**Background**

Dealers who fit out small clean-room assembly and handling cells need a compact six-axis industrial arm. Their own fitters install it and keep it running. We are a specialist robot maker and sell only through them. The cabinet with the drives is a separate project.

**Goals**

- Carry 8 kg, with its centre of mass up to 100 mm out from the tool face and 50 mm off that face's axis.
- Reach 901 mm from the base axis to the wrist centre.
- Return to a taught position within ±0.05 mm.
- Turn at 250°/s or more on the three main axes, and 400°/s or more on the wrist axes.
- Turn at least 200° each way on the base, and fold the forearm back to within 40° of the upper arm.
- Hold the load when power is cut.
- Offer the tool's lines near the elbow: 15-pin D-sub, Ethernet, 6-pin force sensor and two 6 mm air lines at 0.5 MPa.
- Let a fitter renew the arm's wiring in the cell with hand tools.

**Constraints**

- 800 arms a year.
- The arm itself weighs 60 kg at most.
- The pedestal's top is 300 mm square. Four M12 bolts come up through it on a rectangle of 140 × 232 mm. The foot stays inside the top; the base may overhang it at the rear.
- The tool face follows ISO 9409-1-31.5-4-M5.
- Dust worn off inside must stay out of the room. The room offers extraction through a 10 mm tube.
- The cabinet takes 200 V single phase and 2.5 kVA.
- We mill, turn, assemble and test in house. Regular suppliers cover forgings, plastics, sheet metal, extrusions, castings, rubber, gears, springs, coatings, electronics, cables and drives.

## Design

**1. What each axis has to hold**

The worst pose is the arm straight and level. With 80 mm from J5 to the tool face, the load's centre lies √(180² + 50²) = 187 mm from J5. J2 is 100 mm ahead of J1, so the load hangs 988 mm from J2: 8 × 9.81 × 0.988 = 78 N m. I estimate the links at another 76, which makes 154 N m.

- J3: 8 × 9.81 × 0.588 = 46 N m, about 65 with the forearm and wrist.
- J4 and J5: 8 × 9.81 × 0.187 = 14.7 N m, about 15 with the wrist.
- J6: 8 × 9.81 × 0.05 = 4 N m.

**2. Folding without a collision**

The upper arm and the forearm are each 400 mm between axes, with a 30 mm offset at the elbow. If both lay in one plane, the 136 mm wide elbow end and the 104 mm high forearm would meet well before 40°. A forked upper arm would let the forearm pass, but needs a second cheek and a second bearing at each end. I hang one upper arm on the side of the turret and keep the forearm on the centre plane. J3 then folds to 29°.

The price is twist. With the tool turned sideways, the load acts up to 312 mm from the arm's middle, so 78 N gives 24 N m. An open tray would be soft in twist, so a cast deck 7 mm thick closes the arm to a box. The J3 belt runs under the deck and the wiring on it.

**3. Reducers without lost motion**

At 988 mm, one arcminute of play moves the tool 0.29 mm, six times the allowance. That rules out ordinary planetary gearheads. Every axis gets a strain wave reducer with its own crossed roller bearing.

| Axis | Motor | Belt × reducer | Rated torque | Load |
|---|---|---|---|---|
| J1 | 1,000 W | 1.5 × 81 | 153 N m | swing only |
| J2 | 750 W | 1.5 × 81 | 153 N m | 154 N m |
| J3 | 400 W | 1.25 × 80 | 82 N m | 65 N m |
| J4 | 100 W | 1.6 × 51 | 19 N m | 15 N m |
| J5 | 100 W | 1.6 × 50 | 19 N m | 15 N m |
| J6 | 100 W | 1 × 50 | 11 N m | 4 N m |

The J2 motor gives 2.39 × 121.5 = 290 N m before losses, so the reducer sets that limit. J4 and J5 have gap seals at their inputs, because lip seals would take 0.3 of the 0.51 N m that their belts bring.

**4. Motors beside the joints**

A motor in line with its reducer would block the hollow shaft, and at J3 it would add 114 mm of width. Toothed belts put the motors alongside and move weight inward. The J3 motor sits 221 mm from J3 toward the shoulder. The J5 and J6 motors sit 188 and 237 mm behind the wrist.

A J6 motor in the hand would be 101 mm long, while the hand is only 80 mm from J5 to the tool face. So the J6 belt turns a cross shaft through the hollow J5 reducer, and a pair of mitre gears turns the corner. Their 0.05 mm of backlash at 10 mm radius is 0.005 rad. The 50:1 reducer behind them cuts it to 0.005 mm at 50 mm from the axis.

**5. Lines inside a turning arm**

Wiring outside would rub and limit J1. Inside, it passes through J1 to J4, in hollows of 36, 36, 29 and 21 mm. Acetal sleeves, screwed to the slow output sides, keep it off the fast shafts. J1 turns 240° each way over 722 mm of free length, which is 332°/m. J4 is the tightest: 200° each way over 220 mm is 909°/m, so only single wires pass it, and their life is to be tested.

The wiring parts at two plug stations, under the upper arm's cover and under the elbow's. A fitter therefore renews one section at a time.

**6. Castings that hold their seats**

Billet would be mostly chips, and welded boxes would need as much machining plus stress relief. The five links and the wrist housing are sand cast in A356-T6. Main walls are 7 mm in base and turret, 5 mm in upper arm and elbow, and 4.5 mm in the forearm. A pilot centres each reducer and a dowel clocks it, so a link goes back where it was.

**7. Standing on the pedestal**

The pedestal's bolts come from below, while the arm's must be reached from above. A steel plate 270 mm square and 30 mm thick takes both patterns, and two dowels locate the arm. An M12 head alone would press 70 kN on 111 mm² of aluminium, 630 MPa. Hardened washers 28 mm across cut that to about a quarter.

**8. Ends of travel and loss of power**

Each motor has a spring-applied brake. J2's holds 3.8 × 121.5 = 462 N m at the joint. J2 and J3 have steel stop blocks with rubber pads, just past their ranges. J1 turns more than once round, so the controller limits it; tapped holes take an optional stop.

**9. Keeping dust in**

Covers lie on closed-cell gaskets squeezed from 1.5 to 1 mm, and spacer rings or moulded feet stop the squeeze. The base has an exhaust fitting for 10 mm tube.

**Making, at 800 a year**

- Castings: sand cast round cores, then milled so that each reducer's seat and pilot are cut in one set-up. Heavy places beyond thin walls need risers or chills.
- Domed covers: injection moulded ABS with drafted walls and sunk screw wells.
- Flat covers, motor plates and brackets: laser cut steel. The cable brackets have one bend.
- Hub, collar, tool flange, shaft and pulleys: turned, then milled or drilled.
- Belt flanges: spun, and staked on after the grooves are cut.
- Gaskets: die cut. Stop pads and glide pads: cut from sheet.
- Cable sleeves: moulded acetal.
- Mounting plate: sawn from steel flat, drilled and tapped.
- Bought: motors, reducers, belts, bearings, mitre gears, connectors and fittings.

**Assembly**

1. Fit pulleys, plates and sleeves to motors and reducers on the bench.
2. Lower the J1 reducer into the base, and slide its motor in from the rear.
3. Fit hub and collar. Bolt on the turret through its rear hatch.
4. Fit the J2 reducer, belt and motor, then the upper arm.
5. Build the elbow with the J3 and J4 reducers and the J4 motor, bolt it on, and fit the J3 motor.
6. Bolt on the forearm through its front opening.
7. Lay the wiring, tied with each joint at mid-range.
8. Build the wrist as a unit and bolt it on. Fit the J5 and J6 motors.
9. Close the covers, and bolt the arm to its plate.

For service, belts are tensioned by drawing the motor plates along their slots.

**Check against the brief**

- 8 kg payload: met. At full stretch J2 needs 154 N m against 153 rated, but that rating only sets the reducer's life, which falls to (153 / 154)³ = 98% at 2,000 rpm input, and in proportion at higher speeds. By its catalogue it may average 217 N m, which leaves 217 − 78 = 139 for the links I put at 76. Its peak rating of 395 N m covers short moves there; longer work at full stretch is to be tested.
- Reach: met, 100 + 400 + √(400² + 30²) = 901 mm.
- ±0.05 mm: to be tested.
- Speed: 294°/s or more on the main axes and 450°/s or more on the wrist, with motors near 6,000 rpm. To be tested under load.
- Base turn: met, 240° each way against 200°. Conduits that an installer clips outside the arm have slack for one cell's moves only, and must come off for the whole range.
- Fold: met, 29° against 40°. At J3's other stop, forearm and upper arm pass only about 3 mm apart, so that clearance must be worked out with the pad squeezed and the castings at their limits, then tested.
- Holding: met. J3's brake holds 160 N m, J4's 31, J5's 30 and J6's 19. The hold passes through the belt, so a broken belt lets go. The manual therefore has every belt checked for wear and tension after the first 500 hours and then every 2,000, and renewed at 8,000 hours, or at once if a tooth is worn or cracked. It also has the arm propped before anyone works under it or slackens a belt. Whether the belts last 8,000 hours is to be tested.
- Tool lines: all connections met, on a panel at the elbow. The hoses at 0.5 MPa under twist are to be tested.
- Wiring renewal: to be tested. The bottom window is open while the base section is laid, but in the cell the mounting plate shuts it. Whether the rear and top openings are enough has to be worked out. Changing a cable sleeve means cutting it out.
- Mass: met, 52 kg against 60. The mounting plate adds 17 kg.
- Pedestal and tool face: met. The 270 mm plate lies inside the 300 mm top, with M12 threads at 140 × 232 mm. The tool flange has four M5 on 31.5 mm and a 40 mm pilot.
- Dust: to be tested.
- Supply: the motors total 2,450 W at the shaft. With losses, all at full power would exceed 2.5 kVA, so the controller must cap their sum, and the average over a cycle is to be tested.

Trade-offs, the first two still open:

- If the twist gathers in the straight part inside a joint, hoses and cables there exceed their ratings. The base and elbow sections are wearing parts. How the twist spreads must be measured before release; if it gathers, the straight parts must grow or the lines there be rated for that twist.
- The stop pads cushion a slow overrun only, and are renewed after a crash at speed. Whether block, dowel, casting and reducer survive one is still to be calculated.
- Moving J5 alone would turn J6 by a fiftieth of J5's angle, 2.7° at 135°. The controller therefore turns the J6 motor through J5's angle too, so that the cross shaft goes round with the wrist.

design.py (build123d, millimetres) builds the pieces and their assembly, and ends with product, the parts list, where each made piece names the folder of its shop programs. Its other words: bodies: what moves as one, the first standing still; joins: how the copies of a body hold; joints: a tree, each at 0 in the pose drawn; flexible: thin and springy; couples: gears, screws, belts and cables; cables: drawn only; order: each copy with the way it comes from, and how far; show: about six seconds of the product at work; stands: false if it is held, hung or bolted down; mounted: what a wall, door or bench holds; yearly: how many are made in a year; spec: the ratings, loads, sizes and flows of such a product; drives: what moves each axis; tools: tool points with their payload; harnesses: wires and cables with their ends, holds and runs, cut to length; tolerances: datums, sizes and fits that matter, by piece. Part 1 of 4:

FILE: design.py
"""Six-axis compact industrial arm: 8 kg payload, 901 mm reach, belt and strain wave drive at every axis."""

import math
from collections import defaultdict, namedtuple
from functools import cache

from build123d import *


# ---------------------------------------------------------------- axes
PLATE_T, PLATE_CORNER = 30, 2
SHOULDER_X, SHOULDER_Z = 100, 472
UPPER_L, ELBOW_OFFSET, FORE_L, HAND_L = 400, 30, 400, 80
POSE = {"J1": 90, "J2": 64, "J3": -38, "J4": 0, "J5": -116, "J6": 0}
# The ranges are the controller's limits; only J2 and J3 also have stops. Torques are rated and peak, in N m at the joint.
RANGE = {"J1": (-240, 240), "J2": (-158, 65), "J3": (-61, 202), "J4": (-200, 200), "J5": (-135, 135), "J6": (-360, 360)}
SPEED = {"J1": 294, "J2": 300, "J3": 360, "J4": 450, "J5": 450, "J6": 720}
TORQUE = {"J1": (153, 395), "J2": (153, 395), "J3": (82, 178), "J4": (19, 57), "J5": (19, 44), "J6": (11, 33)}

# Base and turret are drawn about J1 from the foot; the other links have x along them and z toward the covers.
BASE = Pos(0, 0, PLATE_T)
ARM = BASE * Pos(SHOULDER_X, 0, SHOULDER_Z) * Rot(90, 0, 0) * Rot(0, 0, 90 + POSE["J2"])
ELBOW = ARM * Pos(UPPER_L, 0, 0) * Rot(0, 0, POSE["J3"] - 90)
FORE = ELBOW * Pos(0, ELBOW_OFFSET, 0) * Rot(POSE["J4"], 0, 0)
WRIST = FORE * Pos(FORE_L, 0, 0) * Rot(0, 0, POSE["J5"])
FLIP = Rot(180, 0, 0)

# ---------------------------------------------------------------- shop sizes
DRAFT, STOCK, BLEND, LEAD_IN, FIT, PRESS, SKIM = 1.5, 3, 5, 0.5, 0.03, 0.01, 0.5
SHEET_T, SHELL_T, BOARD_T = 3, 2.5, 1.6
EDGE_BREAK = 0.4  # round the milled faces of castings that are too long for the tumbler
GASKET_FREE, GASKET_T, GASKET_WEB, SPACER_D, COVER_FOOT_D = 1.5, 1, 3.5, 6, 8  # spacer rings and cover feet stop the squeeze at a third
SCREW_WELL, WELL_FLOOR, WELL_WALL, WELL_HOLE, WELL_CORNER, BOSS_R = 4.5, 3, 2, 5, 0.7, 7
SIDE_NOTCH, CORNER_NOTCH = (0, 20), (14, 14)  # the way that a screw well runs out through its cover's wall
PITCH = {3: 0.5, 4: 0.7, 5: 0.8, 6: 1, 8: 1.25, 10: 1.5, 12: 1.75}
TAP_DRILL = {3: 2.5, 4: 3.3, 5: 4.2, 6: 5, 8: 6.8, 10: 8.5, 12: 10.2}
CLEAR = {3: 3.4, 4: 4.5, 5: 5.5, 6: 6.6, 8: 9, 12: 13.5}
CAP_HEAD = {3: (5.5, 2.5), 4: (7, 3), 5: (8.5, 4), 8: (13, 6), 12: (18, 10)}  # across, key
BUTTON_HEAD = {3: (5.7, 1.65, 2), 4: (7.6, 2.2, 2.5)}  # across, high, key
DRILL_POINT, JIG_POINT = 140, 118
DOWEL_L, DOWEL_FLOAT = {3: 8, 4: 10, 5: 12, 8: 20}, 0.3  # half of a dowel is pressed in; the other half has this play along a radial slot
MARK_D, MARK_DEPTH, MARK_OFF = 3, 2, 5  # zero marks, and how far from a joint's seam they lie

# ---------------------------------------------------------------- drive units
# Flanges, bolt circles, shafts and bores follow the SHG-2UH series; lengths, rings, pilots and sleeve threads are made to the robot maker's drawing
Mount = namedtuple("Mount", "d circle screw pilot dowel")  # one of a reducer's two mounting faces: the pilot centres it, the dowel clocks it
Reducer = namedtuple("Reducer", "size ratio flange ring flange_t length pilot_h shaft hollow flange_fixed grams")
R32 = Reducer(32, 80, Mount(142, 132, 5, 100, 8), Mount(110, 100, 5, 88, 5), 22, 48, 6, 45, 36, True, 4700)
R25 = Reducer(25, 80, Mount(110, 102, 4, 80, 6), Mount(85, 77, 4, 67, 4), 18, 39, 6, 38, 29, False, 2200)
R20 = Reducer(20, 50, Mount(90, 84, 3, 64, 3), Mount(70, 62, 3, 54, 3), 14, 32, 5, 30, 21, True, 1380)
R17 = Reducer(17, 50, Mount(80, 74, 3, 54, 3), Mount(60, 54, 3, 45, 3), 14, 28, 2, 25, 19, False, 1000)
FLANGE_SCREWS, RING_SCREWS = 12, 16
# All are greased: size 32 turns at 4050 rpm at most, of the 4800 that grease allows.
# Lip seals on the fast shafts of J4 and J5 would take 0.3 of the 0.51 N m that their belts bring, so these have gap seals
GAP_SEALED = "greased, with non-contact gap seals at the input and a lip seal at the output"
LIP_SEALED = "greased for life, with lip seals"
SEALING = {R32: LIP_SEALED, R25: LIP_SEALED, R20: GAP_SEALED, R17: GAP_SEALED}
R6_FLANGE, R6_OUT = Mount(79, 71, 4, 38, 4), Mount(58, 50, 3, 20, 3)  # the J6 unit has a solid input shaft
R6_RATIO, R6_FLANGE_T, R6_BODY_D, R6_LENGTH, R6_NOSE = 50, 8, 63, 22, 18

# The shafts are ordered to end flush with their pulleys
Motor = namedtuple("Motor", "watts frame length flange_t pilot circle screw shaft shaft_l plate_t brake amps grams")  # rated at 3000 rpm; top joint speed takes about 6000
M1000 = Motor(1000, 80, 137, 8, 70, 90, 5, 19, 26, 6, 3.8, 5.7, 3500)
M750 = Motor(750, 80, 124, 8, 70, 90, 5, 19, 26, 6, 3.8, 3.8, 2900)
M400 = Motor(400, 60, 114, 7, 50, 70, 4, 14, 26, 5, 1.6, 2.1, 1500)
M100 = Motor(100, 40, 101, 7, 30, 46, 4, 8, 22.5, 4, 0.38, 1.1, 650)
ENCODER_L, SHAFT_FLAT = 20, 0.5
SOCKET_AT = {"encoder": 13, "power": 27, "brake": 41}  # from the motor's back
MOTOR_PLUGS = {80: {"encoder": "JST PH 6", "power": "Mega-Fit 2x2", "brake": "Micro-Fit 2x1"}, 60: {"encoder": "JST PH 6", "power": "Mini-Fit 2x3"}, 40: {"encoder": "JST PH 6", "power": "Micro-Fit 2x3"}}
PLUG_MOUTH = {"JST PH 6": (5, 14.2, 4.9), "Mega-Fit 2x2": (11.5, 13.1, 13.4), "Mini-Fit 2x3": (9.5, 14.2, 10), "Micro-Fit 2x3": (6.5, 10.3, 7.3), "Micro-Fit 2x1": (6.5, 7.3, 4.3)}  # deep, wide, high
BELT_FITTING = 8  # with its screws out, a motor comes this far toward its reducer, and the slack belt passes over the pulley's flange
NEAR_POST = M400.frame / 2 + BELT_FITTING + BOSS_R  # the J3 motor's two posts on its reducer's side
PLATE_SLOTS = {80: [(u, v) for u in (0, 30) for v in (-49, 49)], 60: [(39, -23), (39, 23), (-NEAR_POST, 11), (-NEAR_POST, -11)], 40: [(0, -30), (0, 30)]}
NARROW_PLATE = [(41, 23, 9), (-26, 26, 6), (-NEAR_POST - 2, 11, 9), (-NEAR_POST - 2, -11, 9), (-26, -26, 6), (41, -23, 9)]  # the 60 frame's, so that its window takes little of the arm's width
SLOT_TRAVEL, SLOT_WASHER_D, SLOT_WASHER_T = 4, {5: 12, 4: 10}, 2  # hardened washers bridge the slots

Pulley = namedtuple("Pulley", "pitch teeth bore width hub_d hub_t screw start")  # start: from the motor's face or the reducer's seat
P28_19, P42 = Pulley(5, 28, 19, 13, 49, 8, 5, 3.5), Pulley(5, 42, 45, 13, 71, 8, 5, 8.5)
P28_14, P35 = Pulley(5, 28, 14, 10, 49, 6, 4, 8.5), Pulley(5, 35, 38, 10, 60, 6, 4, 7)
P25, P40_30, P40_25 = Pulley(3, 25, 8, 10, 28, 5, 3, 6), Pulley(3, 40, 30, 10, 42, 5, 3, 9), Pulley(3, 40, 25, 10, 42, 5, 3, 4)
# Every pulley holds its belt between two flared flanges: its hub, and a ring that is staked on a spigot once the grooves are cut
FLANGE_T, FLANGE_FLARE, SPIGOT_L, STAKE_BEAD, BELT_PLAY = 1, 2, 1.5, 0.4, 1
Tooth = namedtuple("Tooth", "cord depth bottom tip flank back")  # pitch line above the tips; the groove's depth, two radii and flank angle (ISO 13050); belt's back
HTD = {5: Tooth(0.57, 2.16, 1.56, 0.48, 6, 1.7), 3: Tooth(0.38, 1.22, 1, 0.23, 8, 1.2)}
SET_SCREW_L = {8: 8, 5: 8, 4: 8, 3: 5}
INPUT_PULLEY = {R32: P42, R25: P35, R20: P40_30, R17: P40_25}
MOTOR_PULLEY = {M1000: P28_19, M750: P28_19, M400: P28_14, M100: P25}
BELT_L = {"J1": 410, "J2": 360, "J3": 600, "J4": 195, "J5": 474, "J6": 549}
SLEEVE_GAP, SLEEVE_FLANGE_T, SLEEVE_DRAFT, SLEEVE_BELL, SLEEVE_WALL = 0.5, 2.5, 0.5, 4, {R32: 1.3, R25: 1, R20: 1.3}
# A stop block stands on a reducer's flange, keyed to the casting by a hardened dowel through all three (50 kN in shear at J2, 29 at J3).
# Its pads cushion a slow overrun or a drop with the brake released; a crash at speed squeezes them solid in their channel, and they are then renewed.
Stop = namedtuple("Stop", "inner outer height dowel_l pad_t pad_angle")
STOPS = {R32: Stop(57, 76, 25, 45, 18, 20), R25: Stop(44.5, 57, 20, 40, 12, 15)}
STOP_HALF, OVERRUN = 21, 2  # degrees: from the block's middle to its end, past the range
STOP_GAP, CHANNEL_R = 2, 6.5  # round the block, in a channel that is milled true to the joint's pilot; the channel's corners
BRACKET_T, BRACKET_W, BRACKET_H, BRACKET_HOLES, BRACKET_FOOT = 3, 14, 45, (15, 24), 29
TALL_BRACKET_H = 75  # the turret's, which gives the harness a wide turn into J2
TIE_BAR_L, TIE_BAR_W, TIE_WING = 30, 8, 11


def pitch_d(pulley):
    return pulley.pitch * pulley.teeth / math.pi


def tip_d(pulley):
    return round(pitch_d(pulley) - 2 * HTD[pulley.pitch].cord, 2)


def pulley_l(pulley):
    return pulley.hub_t + pulley.width + SPIGOT_L


def centres(joint, small, large):
    """The centre distance that this joint's stock belt gives."""
    free = BELT_L[joint] - small.pitch * (small.teeth + large.teeth) / 2
    return round((free + math.sqrt(free**2 - 2 * (pitch_d(large) - pitch_d(small)) ** 2)) / 4, 1)


def polar(radius, angle):
    return radius * math.cos(math.radians(angle)), radius * math.sin(math.radians(angle))


def bolt_circle(d, count):
    return [polar(d / 2, (k + 0.5) * 360 / count) for k in range(count)]


def corners(x, y, at=(0, 0)):
    return [(at[0] + a * x, at[1] + b * y) for a, b in ((1, -1), (1, 1), (-1, 1), (-1, -1))]


def oblong(length, width, r, at=(0, 0)):
    """The four corner circles of a rounded rectangle."""
    return [(x, y, r) for x, y in corners(length / 2 - r, width / 2 - r, at)]


def reverse(plane):
    """The same plane seen from behind: x stays, y and z change sign."""
    return Plane(plane.origin, plane.x_dir, -plane.z_dir)


CENTRES = {"J1": centres("J1", P28_19, P42), "J2": centres("J2", P28_19, P42), "J3": centres("J3", P28_14, P35),
           "J4": centres("J4", P25, P40_30), "J5": centres("J5", P25, P40_25), "J6": centres("J6", P25, P25)}

# ---------------------------------------------------------------- base
# Outlines are lists of circles (x, y, r), anticlockwise, joined by tangents; a negative r is a hollow.
FOOT_W, FOOT_T, FOOT_SEAT, FOOT_BOLTS, PLATE_W = 268, 28, 20, corners(115, 115), 270
FOOT_SPOT_D, FOOT_WASHER = 30, (13, 28, 4)  # bare spot faces under hardened washers (bore, outside, thick): 159 MPa at 70 kN of preload
REFERENCE_H = 22  # the milled edge that the foot is pushed against
FOOT_DOWELS, DOWEL_D = [(-120, -60), (120, -60)], 8
BASE_H, BASE_EDGE, BASE_WALL, BASE_FLOOR, REAR_PAD_H = 248, 18, 7, 18, 226
BASE_PLAN = [(0, 0, 117), (0, 24, 116), (173, 150, -80), (62, 174, 30), (-62, 174, 30), (-173, 150, -80), (0, 24, 116)]
BASE_ROOM = [(x, min(y, 172), r) for x, y, r in BASE_PLAN]  # the rear wall is thicker, for the connector plate's screws
BOTTOM_WINDOW_D, BOTTOM_COVER_D, BOTTOM_RECESS, BOTTOM_SCREWS = 176, 204, 8, bolt_circle(190, 6)
NECK_D, NECK_TOP, NECK_WALL, COLLAR_D, COLLAR_T, COLLAR_SCREWS = 136, 300, 5, 168, 3, bolt_circle(156, 4)
COLLAR_SEAT = BASE_H - COLLAR_T
J1_SEAT = Plane((0, 0, 214), (0, 1, 0), (0, 0, -1))  # each seat: z along the reducer's input shaft, x toward the motor
LARGE_MOTOR_FACE = P42.start + P42.hub_t + P42.width + P28_19.hub_t + P28_19.start
TOP = Plane((0, 133, BASE_H + 1), (1, 0, 0), (0, 0, 1))  # battery hatch
TOP_COVER, TOP_WINDOW, TOP_SCREWS = oblong(142, 94, 12), oblong(128, 72, 14), corners(48, 41)
REAR = Plane((0, 206, 119), (-1, 0, 0), (0, 1, 0))  # connector plate
REAR_COVER, REAR_WINDOW, REAR_SCREWS = oblong(146, 208, 8), oblong(122, 188, 10), [*corners(67, 92), (-67, 0), (67, 0)]
BASE_EARTH = Pos(-45, -86, -26) * Rot(0, 0, 90)  # on a post behind the connector plate
BASE_BRACKET, BASE_TAB_T = Pos(44, 35, 11), 10  # screwed up against a tab in the bottom window
HUB_FLANGE_T, HUB_D, HUB_BORE, HUB_PILOT, HUB_SCREWS = 12, 88, 36, 46, bolt_circle(64, 8)
HUB_SEAT = J1_SEAT.origin.Z + R32.length
HUB_DOWEL = [(32, 0)]
# J1 turns more than once round and has no fixed stop. A cell that limits it screws posts into the base's top and a dog to the turret's neck
J1_STOP_HOLES, J1_DOG_ANGLES = bolt_circle(182, 4), (168, 192)
LAMP_AT, LAMP_D, LAMP_H = (36, 4), 56, 26

# ---------------------------------------------------------------- turret
GAP = 1  # between links that turn on each other
TURRET_FOOT, TURRET_FLOOR_T, TURRET_WALL = NECK_TOP + GAP, 14, 7
LEAN, BARREL_R, SHOULDER_R, HUB_FACE = 48, 87, 85, 101
BARREL_BACK = polar(BARREL_R, 90 + LEAN)
TURRET_ROWS = [  # back (x, z), front (x, z), near y, far y, fullness near and far
    ((-68, 295), (68, 295), -68, 68, 0, 0),
    ((-68, 326), (72, 315), -69, 69, 0.03, 0.03),
    ((-65, 366), (88, 334), -75, 85, 0.16, 0.28),
    ((-55, 410), (106, 351), -85, 95, 0.42, 0.5),
    ((-31, 453), (126, 370), -93, 96, 0.75, 0.54),
    ((2, 493), (146, 392), -96, 96, 0.95, 0.52),
    ((SHOULDER_X + BARREL_BACK[0], SHOULDER_Z + BARREL_BACK[1]), (SHOULDER_X - BARREL_BACK[0], SHOULDER_Z - BARREL_BACK[1]), -96, 96, 1, 0.5),
]
DOWNHILL = Vector(-1, 0, 0).rotate(Axis.Y, -LEAN)
J2_SEAT, J2_WEB = Plane((SHOULDER_X, -78, SHOULDER_Z), DOWNHILL, (0, 1, 0)), 12
SIDE = Plane((SHOULDER_X, 70, SHOULDER_Z), DOWNHILL, (0, 1, 0))  # motor cover
SIDE_WINDOW = [(0, 0, 55), (60, -47, 17), (94, -47, 17), (125, -33, 13), (125, 33, 13), (94, 47, 17), (60, 47, 17)]
SIDE_SCREWS = [(-62, 0), (-6, -62), (-6, 62), (142, -42), (142, 42)]
# Two ribs feed the cover's flange as the casting freezes: one from the J2 web through the eye bolts' bosses, one from the floor. For each x, its outline in (y, z)
FEED_RIB_W, FEED_RIBS = 13, {SHOULDER_X: [(-70, 544), (25, 544), (66, 533), (66, 560), (-70, 560)], 15: [(52, 310), (80, 310), (80, 355), (66, 355), (52, 335)]}
TURRET_EARTH = Pos(*polar(55.5, 74), J2_WEB) * Rot(0, 0, 15)  # from the J2 seat
HATCH_SLOPE = 50
HATCH = Plane((0, 0, 496), Vector(1, 0, 0).rotate(Axis.Y, -HATCH_SLOPE), Vector(0, 0, 1).rotate(Axis.Y, -HATCH_SLOPE))  # over the hub's screws
HATCH_COVER, HATCH_SHAFT_D, HATCH_SCREWS = oblong(140, 94, 30), 78, corners(52, 33)
HATCH_PAD = [HATCH_COVER[0], (40.5, 0, 30), *HATCH_COVER[1:3], (-40.5, 0, 30), HATCH_COVER[3]]
EYE_BOLTS, EYE_SEAT = [(SHOULDER_X, -50), (SHOULDER_X, 0)], SHOULDER_Z + BARREL_R - 4  # two M10 eye bolts (DIN 580) lift the robot, hanging level under them

# ---------------------------------------------------------------- upper arm
ELBOW_R, LOBE_AT = 68, (UPPER_L + 5, 3)
ARM_PLAN = [(0, 0, SHOULDER_R), (232, -72, -60), (*LOBE_AT, ELBOW_R), (258, 12, 115)]
ARM_INNER, ARM_RIM, ARM_OUTER, ARM_EDGE, ARM_WALL = HUB_FACE + GAP, 148, 198, 47, 5
J3_SEAT = Plane((UPPER_L, 0, 116), (*polar(1, 169), 0), (0, 0, 1))
HUMP = J3_SEAT.location * Pos(CENTRES["J3"], 0, -J3_SEAT.origin.Z)  # the J3 motor's room on the inner side, outside what the folded forearm sweeps
HUMP_ROWS = [(106, 60, 74, 52), (96, 50, 64, 47), (78, 45, 58, 44), (56, 42, 56, 42), (34, 41, 55, 41), (18, 39, 53, 39), (6, 35, 46, 35), (-2, 28, 34, 28), (-4, 20, 22, 20)]  # z, toward J3, toward J2, half width
HUMP_ROOM = [(112, 52, 66, 48), (96, 43, 57, 42), (78, 40, 53, 39), (56, 37, 51, 37), (34, 36, 50, 36), (20, 34, 48, 34), (10, 31, 42, 31), (3, 25, 31, 25), (1, 19, 21, 19)]
FORE_SWEEP = [(100, 110), (110, 135), (110, 260)]  # what the forearm's cover needs round J4: radius, distance along the forearm
ARM_J2_SEAT, ARM_J2_WEB, ARM_J3_WEB = R32.length - J2_SEAT.origin.Y, 10, 8
J2_WELL_D, ARM_WELL_D, J3_WELL_D = 148, 156, 118
J3_MOTOR_FACE = P35.start + P35.hub_t - SPIGOT_L - P28_14.start
ARM_LEDGE = J3_SEAT.origin.Z + J3_MOTOR_FACE
# A cast deck at the rim closes the arm to a box: the belt runs under it, the harness on it
DECK, DECK_T = HUMP * Pos(0, 0, ARM_RIM), 7
MOTOR_WINDOW = [*((x, y, r + SLOT_TRAVEL) for x, y, r in NARROW_PLATE), (68, 8, 11)]
BELT_WINDOW = [(-CENTRES["J3"] / 2, 24, 11)]  # for the tension meter
GUARD_T, GUARD_SCREWS, GUARD_EAR = 2, [(20, -43), (20, 43), (-NEAR_POST - 23, 0)], (36, 21)
ARM_SCREW_SPOTS = [(0, 0.49), (1, 0.6), (2, 0.62), (3, 0.55), (4, 0.6), (6, 0.1), (6, 0.7), (7, 0.22), (7, 0.8)]  # edge of the outline, share of it
HOLDER_BOSS_D, HOLDER_BOSS_DEPTHS = 14, (12, 15)  # behind each conduit holder, from the wall's outside: its screw's hole is blind
ARM_TIE_PLATE, GUARD_TIE_PLATE = DECK * Pos(62, 16) * Rot(0, 0, 90), Pos(16.5, 35) * Rot(0, 0, -34)  # the second stands on spacers on the pulley guard
GLIDE_T, GLIDE_PLAN = 2, [(-40, 0, 18), (40, 0, 18)]  # pads inside the cover, where the harness arches out of J2 and J3
GLIDE_PADS = [Pos(35, 3) * Rot(0, 0, 5), Pos(325, 38) * Rot(0, 0, -22)]
GYRO_AT, GYRO_L, GYRO_W, GYRO_HOLES, SPACER_L = (275, 80), 54, 36, corners(22.5, 13.5), 5
GYRO = Pos(*GYRO_AT, ARM_RIM + SPACER_L) * Rot(0, 0, -10)
ARM_J2_BOSS, ARM_J3_BOSS = ARM_J2_SEAT + ARM_J2_WEB + STOCK, J3_SEAT.origin.Z + ARM_J3_WEB + STOCK
ARM_FIXTURE = {ARM_J2_BOSS: [(0, -66), (0, 66)], ARM_J3_BOSS: [(UPPER_L, -50), (UPPER_L, 50)]}  # screwed to the mill's table through these, then plugged
ARM_BRACKET = Pos(67, -13.5, ARM_J2_BOSS - 1) * Rot(0, 0, 90)  # it holds the harness at the crown of its arch out of J2
ARM_EARTH = Pos(60, 28, ARM_J2_BOSS - SKIM) * Rot(0, 0, 125)  # each earth screw: x the way its wire leaves

# ---------------------------------------------------------------- elbow housing, mostly
FORE_NECK_R, ELBOW_FRONT, ELBOW_BACK, ELBOW_WALL, ELBOW_BARREL_R = 56, 71, -70, 5, 66
ELBOW_ROWS = [  # x, lowest y, highest y, far z, near z, fullness far and near
    *[(x, -52, 89, -58, 58, 0.4, 0.4) for x in (ELBOW_BACK - 6, ELBOW_BACK, -40)],  # the tail has its cover's outline, so that the wall backs the gasket all round
    (-2, -50, 89, -58, 58, 0.34, 0.34),
    (36, -35, 87, -57, 57, 0.12, 0.12),
    (58, -27, 86, -56, 56, 0.01, 0.01),
    (ELBOW_FRONT + 6, ELBOW_OFFSET - FORE_NECK_R, ELBOW_OFFSET + FORE_NECK_R, -FORE_NECK_R, FORE_NECK_R, 0, 0),
]
ELBOW_J3_SEAT, ELBOW_J3_WEB = J3_SEAT.origin.Z - R25.length, 10
NECK_SEAM, SEAM_DEPTH = (48, -30, 86.4, -56.4, 56.4, 0.05, 0.05), 1.2  # a groove sets the J4 collar off from the housing; a row like those above
ELBOW_EARTH = Pos(*polar(48, 150), ELBOW_J3_SEAT - ELBOW_J3_WEB) * Rot(0, 0, -100) * FLIP
J4_SEAT, J4_WEB = Plane((48, ELBOW_OFFSET, 0), (0, -1, 0), (-1, 0, 0)), 8
J4_MOTOR_FACE = P40_30.start + P40_30.hub_t + P40_30.width + P25.hub_t + P25.start
ELBOW_LEDGE = J4_MOTOR_FACE - M100.plate_t
ELBOW_TIE_PLATE, ELBOW_BRACKET = Pos(16, 36, ELBOW_LEDGE) * Rot(0, 0, 180), Pos(-14, 0, ELBOW_LEDGE) * Rot(0, 0, 180)  # from the J4 seat
TAIL = Plane((ELBOW_BACK, 18.5, 0), (0, -1, 0), (-1, 0, 0))
TAIL_DEPTH, TAIL_EDGE, TAIL_SCREWS = 34, 26, corners(51, 41)
USER = Plane((-24, 26, -61), (1, 0, 0), (0, 0, -1))
USER_COVER, USER_WINDOW, USER_SCREWS = oblong(78, 78, 10), oblong(60, 60, 10), corners(31.5, 31.5)

# ---------------------------------------------------------------- forearm and wrist
FORE_BACK, FORE_WALL = ELBOW_FRONT + GAP, 4.5
FORE_ROWS = [
    (FORE_BACK - 6, -FORE_NECK_R, FORE_NECK_R, -FORE_NECK_R, FORE_NECK_R, 0, 0),
    (92, -55, 55, -58, 60, 0.06, 0.08),
    (125, -53, 53, -69, 70, 0.34, 0.36),
    (165, -52, 52, -76, 72, 0.5, 0.72),
    (210, -52, 52, -77, 72, 0.5, 0.8),
    (255, -52, 52, -77, 72, 0.5, 0.8),
    (300, -52, 52, -77, 72, 0.5, 0.8),
]
FORE_J4_SEAT, FORE_J4_WEB = J4_SEAT.origin.X + R20.length, 7
CASE_R, TINE_INNER, TINE_FLOOR, CASE_RIM, CASE_OUTER, CASE_EDGE = 51, 48, 63, 70, 100, 15
CASE_PLAN = [(162, 0, CASE_R), (FORE_L, 0, CASE_R)]
MOTOR_BAY = [(155, 0, 40), (290, 0, 40)]
CASE_SCREWS = [(x, side * y) for x, y in ((143, 40), (270, 44), (401, 44)) for side in (-1, 1)]
J5_SEAT, J5_WEB = Plane((FORE_L, 0, 56), (-1, 0, 0), (0, 0, 1)), 5
J5_MOTOR_FACE, J6_MOTOR_FACE = P40_25.start + P40_25.hub_t - P25.hub_t - P25.start, CASE_RIM - J5_SEAT.origin.Z
FORE_TIE_PLATE = Pos(148, 19.5, -46) * Rot(0, 0, -90)
FORE_EARTH = FORE_TIE_PLATE * Pos(BRACKET_FOOT + 6, 0) * Rot(0, 0, 90)
NOSE_SLANT = 26
NOSE = Plane((259, 0, 0), Vector(0, 0, 1).rotate(Axis.Y, NOSE_SLANT), Vector(1, 0, 0).rotate(Axis.Y, NOSE_SLANT))
NOSE_COVER, NOSE_DEPTH, NOSE_EDGE = [(38, -38, 10), (38, 38, 10), (-44, 13, 35), (-44, -13, 35)], 10, 7
NOSE_WINDOW, NOSE_SCREWS = oblong(100, 69, 18, (-11, 0)), corners(33, 41, (-4, 0))
WRIST_R, WRIST_RIM, WRIST_BACK, BELL_R, BELL_RIM = 46, 46.5, 26, 44, 57
WRIST_J5_SEAT = J5_SEAT.origin.Z - R17.length
J6_SEAT = Plane((45, 0, 0), (0, 0, -1), (1, 0, 0))
J6_SCREWS = [polar(R6_FLANGE.circle / 2, a) for a in (45, 90, 135, 225, 270, 315)]
MITRE_MODULE, MITRE_TEETH, MITRE_FACE, MITRE_BORE, MITRE_HUB, MITRE_BACK = 1, 20, 5, 6, 15, 20
SHIM_D, SHIM_T = 10, 0.5  # behind each gear, picked from 0.3 to 0.7 for 0.05 of backlash
KEY_W, KEY_L, KEY_DEPTH, KEY_AT = 2, 8, 1.2, 15  # DIN 6885 A; its middle, from the wrist's centre
WRIST_BEARING, PULLEY_BEARING = (12, 24, 6), (10, 19, 5)  # 6901 and 6800: bore, outside, width
# A wave spring in the J5 reducer's end cover holds the 6901 on its shoulder with 60 N (47 to 74 over the tolerances), against 35 N of gear thrust
SPRING_BORE, SPRING_D, SPRING_T, SPRING_WAVES, SPRING_FREE, SPRING_FITTED, SPRING_WELL_D = 17.5, 23.7, 0.3, 3, 2.3, 1.6, 24.4
# The 6800 sits in the J5 reducer's pulley, beyond the end of the hollow shaft: against a lip, in a P7 seat that is still tight when warm
PULLEY_SEAT_PRESS = 0.025
PULLEY_SEAT_D, PULLEY_LIP_D, PULLEY_FLOAT = PULLEY_BEARING[1] - PULLEY_SEAT_PRESS, 16, 0.5  # the float is the pulley's room each way along its shaft
PULLEY_SEAT_START = P40_25.hub_t + P40_25.width - PULLEY_BEARING[2]
PULLEY_BEARING_Z = J5_SEAT.origin.Z + P40_25.start + PULLEY_SEAT_START
J6_PULLEY_Z = CASE_RIM + P25.start + P25.hub_t - SPIGOT_L
TOOL_CIRCLE, TOOL_PILOT, TOOL_RECESS, TOOL_PIN, TOOL_SKIRT_T = 31.5, 40, 20, 5, 7  # ISO 9409-1-31.5-4-M5
TOOL_T = HAND_L - J6_SEAT.origin.X - R6_LENGTH

# ---------------------------------------------------------------- sockets, boards and outside conduit
Socket = namedtuple("Socket", "flange screws nose body back front")
DSUB = Socket((39.2, 12.5), 33.3, (25, 8.4), (27.5, 10.7), 8, 6)  # D-sub shell size A, IEC 60807-3
RJ45 = Socket((34, 20), 27, (17, 16), (17, 16), 16, 12)  # a coupler: an IEC 60603-7 mouth on each side
SOCKET_FLANGE_T, SOCKET_PLAY, JACK_POST = 1, 0.7, (5, 5, 6)  # a D-sub's screw lock: across flats, high, length of its stud
POWER_FLANGE, POWER_SCREWS, POWER_HOOD, POWER_INSERT = oblong(113, 43, 4), corners(51.5, 16), oblong(93, 43, 5), (84.6, 33.6)  # size 16B heavy-duty housing, EN 175301-801
POWER_FLANGE_T, POWER_H, POWER_BACK = 4, 29, 10
PORT_D, LARGE_PORT_D, PORT_PITCH, PORT_BACK, PORT_PLAY = 12, 20, 1, 8, 0.3  # bulkhead threads
PORT_HEX, PORT_HEX_T = {PORT_D: 14, LARGE_PORT_D: 24}, 4
USER_DSUB, USER_RJ45, USER_FORCE, USER_AIR = (-22, 0), (-3, 0), (19, 0), [(19, -18), (19, 18)]
REAR_USER, REAR_POWER, REAR_SIGNAL, REAR_EXHAUST, REAR_EARTH = Pos(-28, -20) * Rot(0, 0, 180), (34, 20), (-36, 35), (-36, 70), (-6, 52)
BATTERY_AT, BATTERY_L, BATTERY_W, BATTERY_HOLES, STANDOFF_D, STANDOFF_L = (-22, 0), 72, 58, corners(31.5, 24.5), 4.2, 10
EARTH_WASHER_T, EARTH_NUT_T = 0.5, 3.2
CELL_PEGS = [(-8.08, 15), (8.88, 15)]  # the cell holder's two holes
WHITE_CONDUIT_D, BLACK_CONDUIT_D, HOLDER_X, HOLDER_H, HOLDER_PITCH, REAR_HOLDER = 24, 20, 14, 19, 27, (0, -82)


# ================================================================ shapes that many pieces are built from
def rim(circles, inset=0):
    """The lines and arcs round a list of circles."""
    rounds = [(Vector(x, y), r - inset) for x, y, r in circles]
    if len(rounds) == 1:
        return [Edge.make_circle(rounds[0][1], Plane(rounds[0][0]))]
    tangents, edges = [], []
    for (a, ra), (b, rb) in zip(rounds, rounds[1:] + rounds[:1]):
        out = (b - a).normalized().rotate(Axis.Z, -math.degrees(math.acos((ra - rb) / (b - a).length)))
        tangents.append((a + out * ra, b + out * rb))
    for (p, q), (r, _) in zip(tangents, tangents[1:] + tangents[:1]):
        edges += [Edge.make_line(p, q), Edge.make_tangent_arc(q, (q - p).normalized(), r)]
    return edges


def outline(circles, inset=0):
    return Face(Wire(rim(circles, inset)))


def slab(circles, z0, z1, inset=0, edge=0, draft=0):
    """An outline drawn from z0 to z1, narrowing by its draft, with its far edge rounded."""
    start = outline(circles, inset).translate((0, 0, z0))
    start = start if (start.normal_at().Z > 0) == (z1 > z0) else -start
    solid = Solid.extrude_taper(start, (0, 0, z1 - z0), draft) if draft else Solid.extrude(start, (0, 0, z1 - z0))
    return solid.fillet(edge, solid.edges().group_by(Axis.Z)[-1 if z1 > z0 else 0]) if edge else solid


def profile(points):
    """A face in XZ through (x, z) or (x, z, corner radius)."""
    face = Face(Wire.make_polygon([(p[0], p[1], 0) for p in points]))
    for x, z, r in (p for p in points if len(p) > 2):
        face = face.fillet_2d(r, [face.vertices().sort_by_distance((x, z, 0))[0]])
    return Plane.XZ * face


def spun(points):
    return Solid.revolve(profile(points), 360, Axis.Z)


def rod(d, z0, z1, at=(0, 0)):
    return Solid.make_cylinder(d / 2, abs(z1 - z0), Plane((*at, min(z0, z1))))


def block(x0, x1, y0, y1, z0, z1):
    return Solid.make_box(abs(x1 - x0), abs(y1 - y0), abs(z1 - z0), Plane((min(x0, x1), min(y0, y1), min(z0, z1))))


def sector(inner, outer, z0, z1, start, end):
    return Rot(0, 0, start) * Solid.revolve(profile([(inner, z0), (outer, z0), (outer, z1), (inner, z1)]), end - start, Axis.Z)


def blended(a, b, r, above=-999):
    """Two solids as one, with a fillet where they meet."""
    both = a.fuse(b)
    return both.fillet(r, [e for e in new_edges(a, b, combined=both) if e.center().Z > above])


def quadrant(centre, along, across, full):
    """A quarter of a section: an ellipse at fullness 0, nearly square at 1, leaning in by the draft."""
    half = [(1, 0), (1, 0.331 + 0.269 * full), (0.866 + 0.134 * full, 0.631 + 0.339 * full)]
    lean = math.tan(math.radians(DRAFT)) * across.length / along.length * min(1, 2 * full)
    return Edge.make_bezier(*[centre + along * (u * (1 - lean * v)) + across * v for u, v in half + [p[::-1] for p in half[::-1]]])


def cross_section(p, q, way, low, high, full_low, full_high, inset=0):
    """Four quadrants on the line from p to q, reaching from low to high along way."""
    centre = (Vector(p) + Vector(q)) / 2
    along = Vector(q) - centre
    along -= along.normalized() * inset
    quarters = ((1, high - inset, full_high), (-1, high - inset, full_high), (-1, low + inset, full_low), (1, low + inset, full_low))
    return [quadrant(centre, along * side, Vector(way) * reach, full) for side, reach, full in quarters]


def row_section(row, inset):
    x, y0, y1, *rest = row
    return Wire(cross_section((x, y0, 0), (x, y1, 0), (0, 0, 1), *rest, inset))


def lofted(rows, inset=0):
    return Solid.make_loft([row_section(row, inset) for row in rows])


def stepped(start, steps, inside=False, edge=LEAD_IN):
    """A turned contour as (r, z) from steps (diameter, up to z), with every standing corner chamfered; a third number draws the far chamfer out to a flare."""
    points, way = [], -1 if inside else 1
    for k, (d, end, *flare) in enumerate(steps):
        first, last = (not 0 <= n < len(steps) or way * (d - steps[n][0]) > 3 * edge for n in (k - 1, k + 1))
        points += [(d / 2 - way * edge, start), (d / 2, start + edge)] if first else [(d / 2, start)]
        points += [(d / 2, end - edge), (d / 2 - way * max([edge, *flare]), end)] if last else [(d / 2, end)]
        start = end
    return points


def spots(place, points=((0, 0),)):
    """Where points of a placed pattern lie in the plane under it."""
    return [tuple((place * Pos(*p)).position)[:2] for p in points]


BRACKET_SCREWS = [(x, 0) for x in BRACKET_HOLES]

# ---------------------------------------------------------------- machined features, each cut down its plane's z
Cut = namedtuple("Cut", "kind name size top bottom at cored point", defaults=([(0, 0)], 0, DRILL_POINT))


def faced(name, length, width, z, at=(0, 0), stock=STOCK):
    return Cut("face", name, (length, width), z + stock, z, [at])


def tapped(name, screw, top, depth, at):
    return Cut("tap", name, screw, top, top - depth, at)


def dowel_at(mount):
    """Between two screws; a dowel thicker than they are lies 1 mm further in."""
    return [(mount.circle / 2 - (mount.dowel > mount.screw), 0)]


def dowel_hole(name, mount, top, depth=None, place=Pos()):
    """It is reamed from the joint's face and never right through, so that its shoulder shuts the dowel in."""
    return Cut("ream", name, mount.dowel, top, top - (depth or DOWEL_L[mount.dowel] / 2), spots(place, dowel_at(mount)))


def dowel_slot(d, at):
    return [(at[0][0] + u, 0, (d + PRESS + FIT) / 2) for u in (-DOWEL_FLOAT, DOWEL_FLOAT)]


def radial(axis, radius, angle, z):
    """A plane that looks outward from a round face."""
    return Plane(axis * Rot(0, 0, angle) * Pos(radius, 0, z) * Rot(0, 90, 0))


def zero_mark(axis, radius, angle, z):
    """One of two holes that stand in line across a joint's seam at its zero, and take a two-pin gauge."""
    return radial(axis, radius, angle, z), [Cut("drill", "zero mark", MARK_D, 0, -MARK_DEPTH, point=JIG_POINT)]


def drill_depth(cut):
    """Where the drill's full diameter ends under a tapped or reamed hole."""
    return cut.bottom - {"tap": 2.5 * PITCH.get(cut.size, 0), "ream": 1.5}.get(cut.kind, 0)


def drill_size(cut):
    return {"tap": TAP_DRILL.get(cut.size), "ream": round(cut.size - 0.2, 1)}.get(cut.kind, cut.size)


def point_length(d, angle=DRILL_POINT):
    return d / 2 / math.tan(math.radians(angle / 2))


def removed(cut):
    """What one feature takes away."""
    over = cut.top + (cut.kind != "back face")
    if cut.kind == "face":
        return block(-cut.size[0] / 2, cut.size[0] / 2, -cut.size[1] / 2, cut.size[1] / 2, cut.bottom, over)
    if cut.kind == "pocket":
        return slab(cut.size, cut.bottom, over)
    if cut.kind == "channel":  # inner and outer radius, first and last angle
        room = sector(*cut.size[:2], cut.bottom, over, *cut.size[2:])
        return room.fillet(CHANNEL_R, room.edges().filter_by(Axis.Z))
    if cut.kind == "side face":  # the stock lies to the right of the line
        a, b = map(Vector, cut.size)
        return Plane(a, b - a, (0, 0, 1)) * block(0, (b - a).length, -8, 0, cut.bottom, over)
    r = cut.size / 2
    if cut.kind in ("recess", "back face"):
        return rod(cut.size, cut.bottom, over)
    if cut.kind == "countersink":
        return spun([(0, cut.bottom), (r + LEAD_IN, cut.top + LEAD_IN), (r + LEAD_IN, over), (0, over)])
    if cut.kind == "seat":
        return spun([(0, cut.bottom), (r, cut.bottom), (r, cut.top - LEAD_IN), (r + LEAD_IN, cut.top), (r + LEAD_IN, over), (0, over)])
    small, floor = drill_size(cut) / 2, drill_depth(cut)
    reamed_to = cut.bottom if cut.point == DRILL_POINT else floor + 0.1  # the jig's reamer goes down to the drill's cone
    step = [(small, reamed_to), (r, reamed_to)] if small < r else []
    return spun([(0, floor - point_length(2 * small, cut.point)), (small, floor), *step, (r, over), (0, over)])


def machine(setups):
    """Cuts the listed features into the part being built."""
    for plane, cuts in setups.values():
        add([plane.location * Pos(*p) * removed(cut) for cut in cuts for p in cut.at], mode=Mode.SUBTRACT)


def face_rim(part, plane):
    """The outline of the largest face that lies in a plane."""
    faces = part.faces().filter_by(plane).filter_by(lambda face: abs(plane.to_local_coords(face.center()).Z) < 0.01)
    return faces.sort_by(SortBy.AREA)[-1].outer_wire()


def mouths(name, d, top, at):
    return Cut("countersink", name, d + 2 * LEAD_IN, top, top - d / 2 - LEAD_IN, at, d)


def foot_pad(place, r=BOSS_R):
    """The outline under a cable bracket's two screws."""
    return [(x, y, r) for x, y in spots(place, BRACKET_SCREWS)]


def ledges(motor, at, turn=1, grow=0):
    """The two outlines that a motor plate's slots bear on."""
    us, v = [at + turn * u for u, _ in PLATE_SLOTS[motor.frame]], PLATE_SLOTS[motor.frame][-1][1]
    return [oblong(max(us) - min(us) + 20 + 2 * grow, 14 + 2 * grow, 5 + grow, ((max(us) + min(us)) / 2, side * v)) for side in (-1, 1)]


def shelves(motor, at, z0, z1, turn=1):
    """The same ledges, carried out to the side walls."""
    return [slab([(x, y + math.copysign(60, y) * (abs(y) > PLATE_SLOTS[motor.frame][-1][1]), r) for x, y, r in pad], z0, z1) for pad in ledges(motor, at, turn)]


def slot_screws(motor, at, turn=1):
    return [(at + turn * u, v) for u, v in PLATE_SLOTS[motor.frame]]


# ================================================================ castings: outside less core, then machined
J1_FROM_ABOVE = reverse(J1_SEAT)
J1_WELL, BASE_TAB = BASE_H - J1_SEAT.origin.Z, BASE_BRACKET.position.Z + BRACKET_T


@cache
def base_outside():
    foot = slab(oblong(FOOT_W, FOOT_W, 18), -STOCK, FOOT_T, edge=3, draft=DRAFT)
    body = blended(foot, slab(BASE_PLAN, -STOCK, BASE_H, edge=BASE_EDGE, draft=1), BLEND, 0)
    rear_pad = slab(oblong(158, 54, 10, (0, REAR.origin.Y - 21)), -STOCK, REAR_PAD_H, edge=3, draft=1)
    return body.fuse(rear_pad, TOP * slab(TOP_COVER, -12, STOCK, -1, draft=DRAFT))


@cache
def base_core():
    room = slab(BASE_ROOM, BASE_FLOOR, BASE_H - 11, BASE_WALL, BASE_EDGE - BASE_WALL, 1)
    room = room.fillet(3, room.edges().group_by(Axis.Z)[0])
    well = J1_FROM_ABOVE * slab([(0, 0, 86)], J1_WELL, -J2_WEB, edge=5)
    room = room.cut(well, *[J1_FROM_ABOVE * s for s in shelves(M1000, CENTRES["J1"], -LARGE_MOTOR_FACE - 12, STOCK - LARGE_MOTOR_FACE)])
    room = room.cut(REAR.location * BASE_EARTH * slab([(0, 0, BOSS_R), (-20, 0, BOSS_R + 1)], -15, 0), *[rod(16, BASE_H - 20, BASE_H, p) for p in J1_STOP_HOLES])
    mouth = spun([(0, -20), (47, -20), (47, STOCK), (69, STOCK), (69, J1_WELL + 10), (0, J1_WELL + 10)])
    tab = BASE_BRACKET * slab([(BRACKET_HOLES[0], 0, BOSS_R), (50, 0, 14)], BRACKET_T - STOCK, BRACKET_T + BASE_TAB_T)
    return room.fuse(rod(BOTTOM_WINDOW_D, -10, BASE_FLOOR + 5), J1_FROM_ABOVE * mouth, TOP * slab(TOP_WINDOW, -25, 10), REAR * slab(REAR_WINDOW, -25, 14)).cut(tab)


BASE_CUTS = {
    "underside": (reverse(Plane.XY), [
        faced("mounting face", 284, 360, 0, (0, -38), 6),
        Cut("recess", "bottom cover recess", BOTTOM_COVER_D + 2, 0, -BOTTOM_RECESS, cored=BOTTOM_WINDOW_D),
        Cut("pocket", "reference edge", oblong(124, 24, 11, (-12, FOOT_W / 2 + 6)), 0, -REFERENCE_H),
        Cut("pocket", "bracket tab", foot_pad(FLIP * BASE_BRACKET, 10), -BOTTOM_RECESS, -BASE_TAB),
        tapped("bracket screws", 3, -BASE_TAB, 7.2, spots(FLIP * BASE_BRACKET, BRACKET_SCREWS)),
        tapped("bottom cover screws", 4, -BOTTOM_RECESS, 12, BOTTOM_SCREWS),
        Cut("drill", "foot bolts", CLEAR[12], 0, -FOOT_SEAT - 1, FOOT_BOLTS),
        Cut("ream", "dowels, F7", DOWEL_D + FIT, 0, -FOOT_T - 1, spots(FLIP, FOOT_DOWELS)),
        Cut("pocket", "dowel slot", [(FOOT_DOWELS[1][0] + u, -FOOT_DOWELS[1][1], (DOWEL_D + 0.04) / 2) for u in (-1.5, 1.5)], 0, -12),
        Cut("countersink", "dowel lead-ins", DOWEL_D + 2, 0, -DOWEL_D / 2 - 1, spots(FLIP, FOOT_DOWELS)),
    ]),
    "top": (J1_FROM_ABOVE, [
        faced("hatch face", 104, 152, J1_WELL + 1, (TOP.origin.Y, 0)),
        Cut("recess", "collar recess", COLLAR_D + 0.4, J1_WELL, J1_WELL - COLLAR_T, cored=138),
        Cut("recess", "reducer seat", R32.flange.d + 2, J1_WELL - COLLAR_T, 0, cored=94),
        Cut("seat", "reducer pilot", R32.flange.pilot, 0, -J2_WEB - 1, cored=94),
        *[Cut("pocket", "motor ledge", oblong(58, 26, 8.5, (CENTRES["J1"] + 15, side * 48)), STOCK - LARGE_MOTOR_FACE, -LARGE_MOTOR_FACE) for side in (-1, 1)],
        Cut("drill", "foot bolt spot faces", FOOT_SPOT_D, FOOT_T + BLEND - J1_SEAT.origin.Z, FOOT_SEAT - J1_SEAT.origin.Z, FOOT_BOLTS, point=180),
        Cut("drill", "countersink's room", FOOT_SPOT_D + 4 * LEAD_IN, FOOT_T + BLEND - J1_SEAT.origin.Z, FOOT_T + LEAD_IN - J1_SEAT.origin.Z, FOOT_BOLTS[:2], point=180),
        tapped("reducer screws", 5, 0, 14, bolt_circle(R32.flange.circle, FLANGE_SCREWS)),
        dowel_hole("reducer dowel", R32.flange, 0, J2_WEB - 1),
        tapped("stop posts", 8, J1_WELL, 12, J1_STOP_HOLES),
        mouths("stop post mouths", 8, J1_WELL, J1_STOP_HOLES),
        tapped("motor plate screws", 5, -LARGE_MOTOR_FACE, 14, slot_screws(M1000, CENTRES["J1"])),
        tapped("collar screws", 4, J1_WELL - COLLAR_T, 9, COLLAR_SCREWS),
        tapped("hatch screws", 4, J1_WELL + 1, 8, [(TOP.origin.Y + y, x) for x, y in TOP_SCREWS]),
    ]),
    "rear": (Plane.XY.offset(REAR_PAD_H / 2), [Cut("side face", "connector face", [(85, REAR.origin.Y), (-85, REAR.origin.Y)], REAR_PAD_H / 2 + 1, -REAR_PAD_H / 2 - 0.5)]),
}
BASE_HOLES = {
    "rear": (REAR, [tapped("connector plate screws", 4, 0, 8, REAR_SCREWS), tapped("earth screw", 4, BASE_EARTH.position.Z, 9, spots(BASE_EARTH))]),
    "foot": (Plane.XY, [mouths("dowel mouths", DOWEL_D, FOOT_T, FOOT_DOWELS), mouths("spot face rims", FOOT_SPOT_D, FOOT_T, FOOT_BOLTS)]),
}
BASE_FIXTURE = corners(41, 41)  # screwed to the mill's table through these
BASE_FIXTURE_HOLES = {"fixture": (J1_FROM_ABOVE, [Cut("drill", "fixture screws", CLEAR[6], STOCK, -J2_WEB - 1, BASE_FIXTURE)])}


@cache
def make_base():
    with BuildPart() as base:
        add(base_outside())
        add(base_core(), mode=Mode.SUBTRACT)
        machine(BASE_FIXTURE_HOLES)
        machine(BASE_CUTS)
        machine(BASE_HOLES)
        chamfer(face_rim(base.part, Plane.XY).edges() + face_rim(base.part, TOP).edges(), EDGE_BREAK)
        chamfer(face_rim(base.part, Plane.XY.offset(REFERENCE_H)).edges().sort_by(Axis.Y)[0], EDGE_BREAK)
    return base.part


@cache
def turret_skin(inset=0):
    """The neck leans forward and swells into a barrel about J2, domed on the far side."""
    rows = [cross_section((a[0], 0, a[1]), (b[0], 0, b[1]), (0, 1, 0), *rest, inset) for a, b, *rest in TURRET_ROWS]
    far, near = rows[-1][0], rows[-1][3]
    half = Face(Wire([far, near, Edge.make_line(far @ 1, near @ 1)]))
    return Solid.make_loft([Wire(r) for r in rows]).fuse(Solid.revolve(half, 180, Axis((SHOULDER_X, 0, SHOULDER_Z), (0, -1, 0))))


J2_FROM_ARM = reverse(J2_SEAT)
J2_WELL = HUB_FACE + J2_SEAT.origin.Y
J2_LEDGE = LARGE_MOTOR_FACE - M750.plate_t
SIDE_Z = SIDE.origin.Y - J2_SEAT.origin.Y

@cache
def turret_outside():
    hub = J2_FROM_ARM * spun([(0, -60), (SHOULDER_R + 0.8, -60), (SHOULDER_R - 1, J2_WELL + STOCK), (0, J2_WELL + STOCK)])
    return turret_skin().fuse(hub, HATCH * slab(HATCH_PAD, -22, STOCK, -1))


@cache
def turret_core():
    floor = TURRET_FOOT + TURRET_FLOOR_T + STOCK
    room = turret_skin(TURRET_WALL).cut(block(-99, 99, -99, 99, 280, floor)).cut(SIDE * block(-99, 200, -99, 99, -7, 40))
    room = room.cut(J2_SEAT * rod(162, -40, J2_WEB)).cut(HATCH * slab(HATCH_COVER, -14, 5))
    room = room.cut(*[J2_SEAT * slab(pad, -25, J2_LEDGE + STOCK) for pad in ledges(M750, CENTRES["J2"], -1)], *[slab([(*p, 15)], EYE_SEAT, EYE_SEAT - 26, draft=12) for p in EYE_BOLTS])
    room = room.cut(*[Solid.extrude(Face(Wire.make_polygon([(x - FEED_RIB_W / 2, *p) for p in rib])), (FEED_RIB_W, 0, 0)) for x, rib in FEED_RIBS.items()])
    mouth = spun([(0, -20), (47, -20), (47, STOCK), (71, STOCK), (71, J2_WELL + 12), (0, J2_WELL + 12)])
    shaft = rod(HATCH_SHAFT_D, 400, 600).cut(HATCH * block(-200, 200, -99, 99, 12, 200))
    return room.fuse(J2_FROM_ARM * mouth, SIDE * slab(SIDE_WINDOW, -20, 12), rod(HUB_PILOT - 6, TURRET_FOOT - 15, floor + 5), shaft)


TURRET_CUTS = {
    "motor side": (J2_SEAT, [
        faced("cover face", 290, 190, SIDE_Z, (45, 0)),
        Cut("side face", "hatch face", [tuple(J2_SEAT.to_local_coords(HATCH.from_local_coords((x, 0, 0))))[:2] for x in (-75, 75)], 50 - J2_SEAT.origin.Y, -50 - J2_SEAT.origin.Y),
        *[Cut("pocket", "motor ledge", pad, J2_LEDGE + STOCK, J2_LEDGE) for pad in ledges(M750, CENTRES["J2"], -1, 5.5)],
        tapped("motor plate screws", 5, J2_LEDGE, 14, slot_screws(M750, CENTRES["J2"], -1)),
        tapped("cover screws", 4, SIDE_Z, 9, SIDE_SCREWS),
    ]),
    "arm side": (J2_FROM_ARM, [
        faced("hub face", 180, 180, J2_WELL),
        Cut("recess", "reducer seat", J2_WELL_D, J2_WELL, 0, cored=94),
        Cut("recess", "stop block relief", ARM_WELL_D, J2_WELL, R32.flange_t - 1, cored=J2_WELL_D),
        Cut("seat", "reducer pilot", R32.flange.pilot, 0, -J2_WEB - 1, cored=94),
        tapped("reducer screws", 5, 0, 14, bolt_circle(R32.flange.circle, FLANGE_SCREWS)),
        dowel_hole("stop dowel", R32.flange, 0, R32.flange.dowel),
        tapped("earth screw", 4, 0, J2_WEB + 2, spots(FLIP * TURRET_EARTH)),
    ]),
    "foot": (reverse(Plane.XY.offset(TURRET_FOOT)), [
        faced("foot face", 150, 150, 0, stock=6),
        Cut("seat", "hub pilot", HUB_PILOT, 0, -TURRET_FLOOR_T - STOCK - 1, cored=HUB_PILOT - 6),
        Cut("back face", "screw seat", 79, -TURRET_FLOOR_T, -TURRET_FLOOR_T - 5, cored=HUB_PILOT),
        Cut("drill", "hub screws", CLEAR[8], 0, -TURRET_FLOOR_T - 1, HUB_SCREWS),
        Cut("pocket", "dowel slot", dowel_slot(DOWEL_D, HUB_DOWEL), 0, -DOWEL_L[DOWEL_D] / 2 - 1),
    ]),
    "top": (Plane.XY.offset(EYE_SEAT), [Cut("recess", "eye bolt seats", 26, 5, 0, EYE_BOLTS), tapped("eye bolts", 10, 0, 18, EYE_BOLTS)]),
}
TURRET_FIXTURE = [polar(59, a) for a in (-60, -30, 30, 60)]  # screwed to the mill's table through these
TURRET_FIXTURE_HOLES = {"fixture": (J2_FROM_ARM, [Cut("drill", "fixture screws", d, STOCK, z, TURRET_FIXTURE, point=JIG_POINT) for d, z in ((CLEAR[6], -J2_WEB - 1), (14, -5))])}
TURRET_HOLES = {
    "hatch": (HATCH, [tapped("hatch screws", 4, 0, 8, HATCH_SCREWS)]),
    **{f"dog {angle}": (radial(Pos(), NECK_D / 2, angle, TURRET_FOOT + 9), [tapped("stop dog", 8, 0, 14, [(0, 0)])]) for angle in J1_DOG_ANGLES},
    "J1 zero": zero_mark(Pos(), NECK_D / 2, 180, TURRET_FOOT + MARK_OFF),
    "J2 zero": zero_mark(J2_FROM_ARM.location, SHOULDER_R - 1, 180 - LEAN, J2_WELL - MARK_OFF),
}


@cache
def turret_blank():
    """The turret without the dome that its cover forms."""
    return turret_outside().cut(SIDE * block(-120, 220, -120, 120, STOCK, 50))


@cache
def make_turret():
    with BuildPart() as turret:
        add(turret_blank())
        add(turret_core(), mode=Mode.SUBTRACT)
        machine(TURRET_FIXTURE_HOLES)
        machine(TURRET_CUTS)
        machine(TURRET_HOLES)
    return turret.part


ARM_SCREWS = [tuple(round(v, 1) for v in rim(ARM_PLAN, 8)[k] @ share)[:2] for k, share in ARM_SCREW_SPOTS]


def hump(rows):
    return HUMP * Solid.make_loft([Wire(cross_section((-ahead, 0, z), (back, 0, z), (0, 1, 0), -half, half, 0.35, 0.35)) for z, ahead, back, half in rows])


# The room for a reducer's ring and round it the stop block's channel, which a lug ends just past the block's sweep
Well = namedtuple("Well", "reducer d x seat sweep")
WELLS = {"J2": Well(R32, ARM_WELL_D, 0, ARM_J2_SEAT, [90 + LEAN - end for end in RANGE["J2"][::-1]]),
         "J3": Well(R25, J3_WELL_D, UPPER_L, J3_SEAT.origin.Z, [end - 90 for end in RANGE["J3"]])}


def channel_ends(well):
    reach = OVERRUN + STOP_HALF + STOPS[well.reducer].pad_angle
    return well.sweep[0] - reach, well.sweep[1] + reach


def well_core(well):
    """It leaves stock on the wall, the ceiling and all round the lug."""
    (first, last), r, lug, bore = channel_ends(well), well.d / 2 - STOCK, STOPS[well.reducer].inner - STOCK, well.reducer.ring.pilot / 2 - STOCK
    room = spun([(0, ARM_INNER - 10), (r, ARM_INNER - 10), (r, well.seat - STOCK, 2), (bore, well.seat - STOCK), (bore, ARM_RIM), (0, ARM_RIM)])
    stock = math.degrees(STOCK / lug)
    return Pos(well.x, 0) * room.cut(sector(lug, well.d / 2, ARM_INNER, well.seat, last - stock, first + stock + 360))


def well_cuts(joint):
    """From the arm's inner side, where heights and angles change sign."""
    well = WELLS[joint]
    (first, last), stop, pilot, at = channel_ends(well), STOPS[well.reducer], well.reducer.ring.pilot, [(well.x, 0)]
    block_top = well.seat - well.reducer.length + well.reducer.flange_t + stop.height
    lug, web = block_top - stop.pad_t, {"J2": ARM_J2_WEB, "J3": ARM_J3_WEB}[joint]
    return [
        Cut("recess", f"{joint} well and lug face", well.d, -ARM_INNER, -lug, at, 2 * (stop.inner - STOCK)),
        Cut("recess", f"{joint} seat", 2 * stop.inner, -lug, -well.seat, at, pilot - 2 * STOCK),
        Cut("seat", f"{joint} pilot", pilot, -well.seat, -well.seat - web - 1, at, pilot - 2 * STOCK),
        Cut("channel", f"{joint} stop channel", (stop.inner - SKIM, well.d / 2, -last, -first), -lug, -block_top - STOP_GAP, at),
    ]


def forearm_sweep(grow=0):
    """It takes a scallop off the arm's inner edge, with J3 on its stop."""
    axis = Pos(UPPER_L, 0) * Rot(0, 0, RANGE["J3"][1] + OVERRUN - 90) * Pos(0, ELBOW_OFFSET) * Rot(0, 90, 0)
    return axis * spun([(0, FORE_SWEEP[0][1]), *((r + grow, x) for r, x in FORE_SWEEP), (0, FORE_SWEEP[-1][1])])


@cache
def upper_arm_outside():
    return blended(slab(ARM_PLAN, ARM_RIM + STOCK, ARM_INNER, edge=2, draft=DRAFT), hump(HUMP_ROWS), 3).cut(forearm_sweep())


@cache
def upper_arm_core():
    floor, deck, over = ARM_INNER + ARM_WALL, ARM_RIM - DECK_T, ARM_RIM + 10
    room = slab(ARM_PLAN, deck, floor, ARM_WALL + 0.4, 3, DRAFT).fuse(hump(HUMP_ROOM)).cut(forearm_sweep(ARM_WALL))
    room = room.cut(rod(ARM_WELL_D + 2 * ARM_WALL + 2, floor - 5, over), slab([(UPPER_L, 0, 64.5), (*LOBE_AT, 64.5)], floor - 5, ARM_J3_BOSS))
    room = room.fuse(rod(ARM_WELL_D, ARM_J2_BOSS, over), rod(J3_WELL_D - 4, deck - 2, over, (UPPER_L, 0)), *[HUMP * slab(window, deck - 2, over) for window in (MOTOR_WINDOW, BELT_WINDOW)])
    room = room.cut(*[rod(2 * BOSS_R - 2, floor - 4, over + 5, p) for p in ARM_SCREWS])
    room = room.cut(*[holder * rod(HOLDER_BOSS_D, -depth, -2) for holder, depth in zip(CONDUIT_HOLDERS, HOLDER_BOSS_DEPTHS)])
    room = room.cut(*[HUMP * slab([(u, v, BOSS_R), (1.45 * u, 1.45 * v, BOSS_R + 1)], ARM_INNER + 1, ARM_LEDGE + STOCK) for u, v in PLATE_SLOTS[M400.frame]])
    return room.fuse(*map(well_core, WELLS.values()))
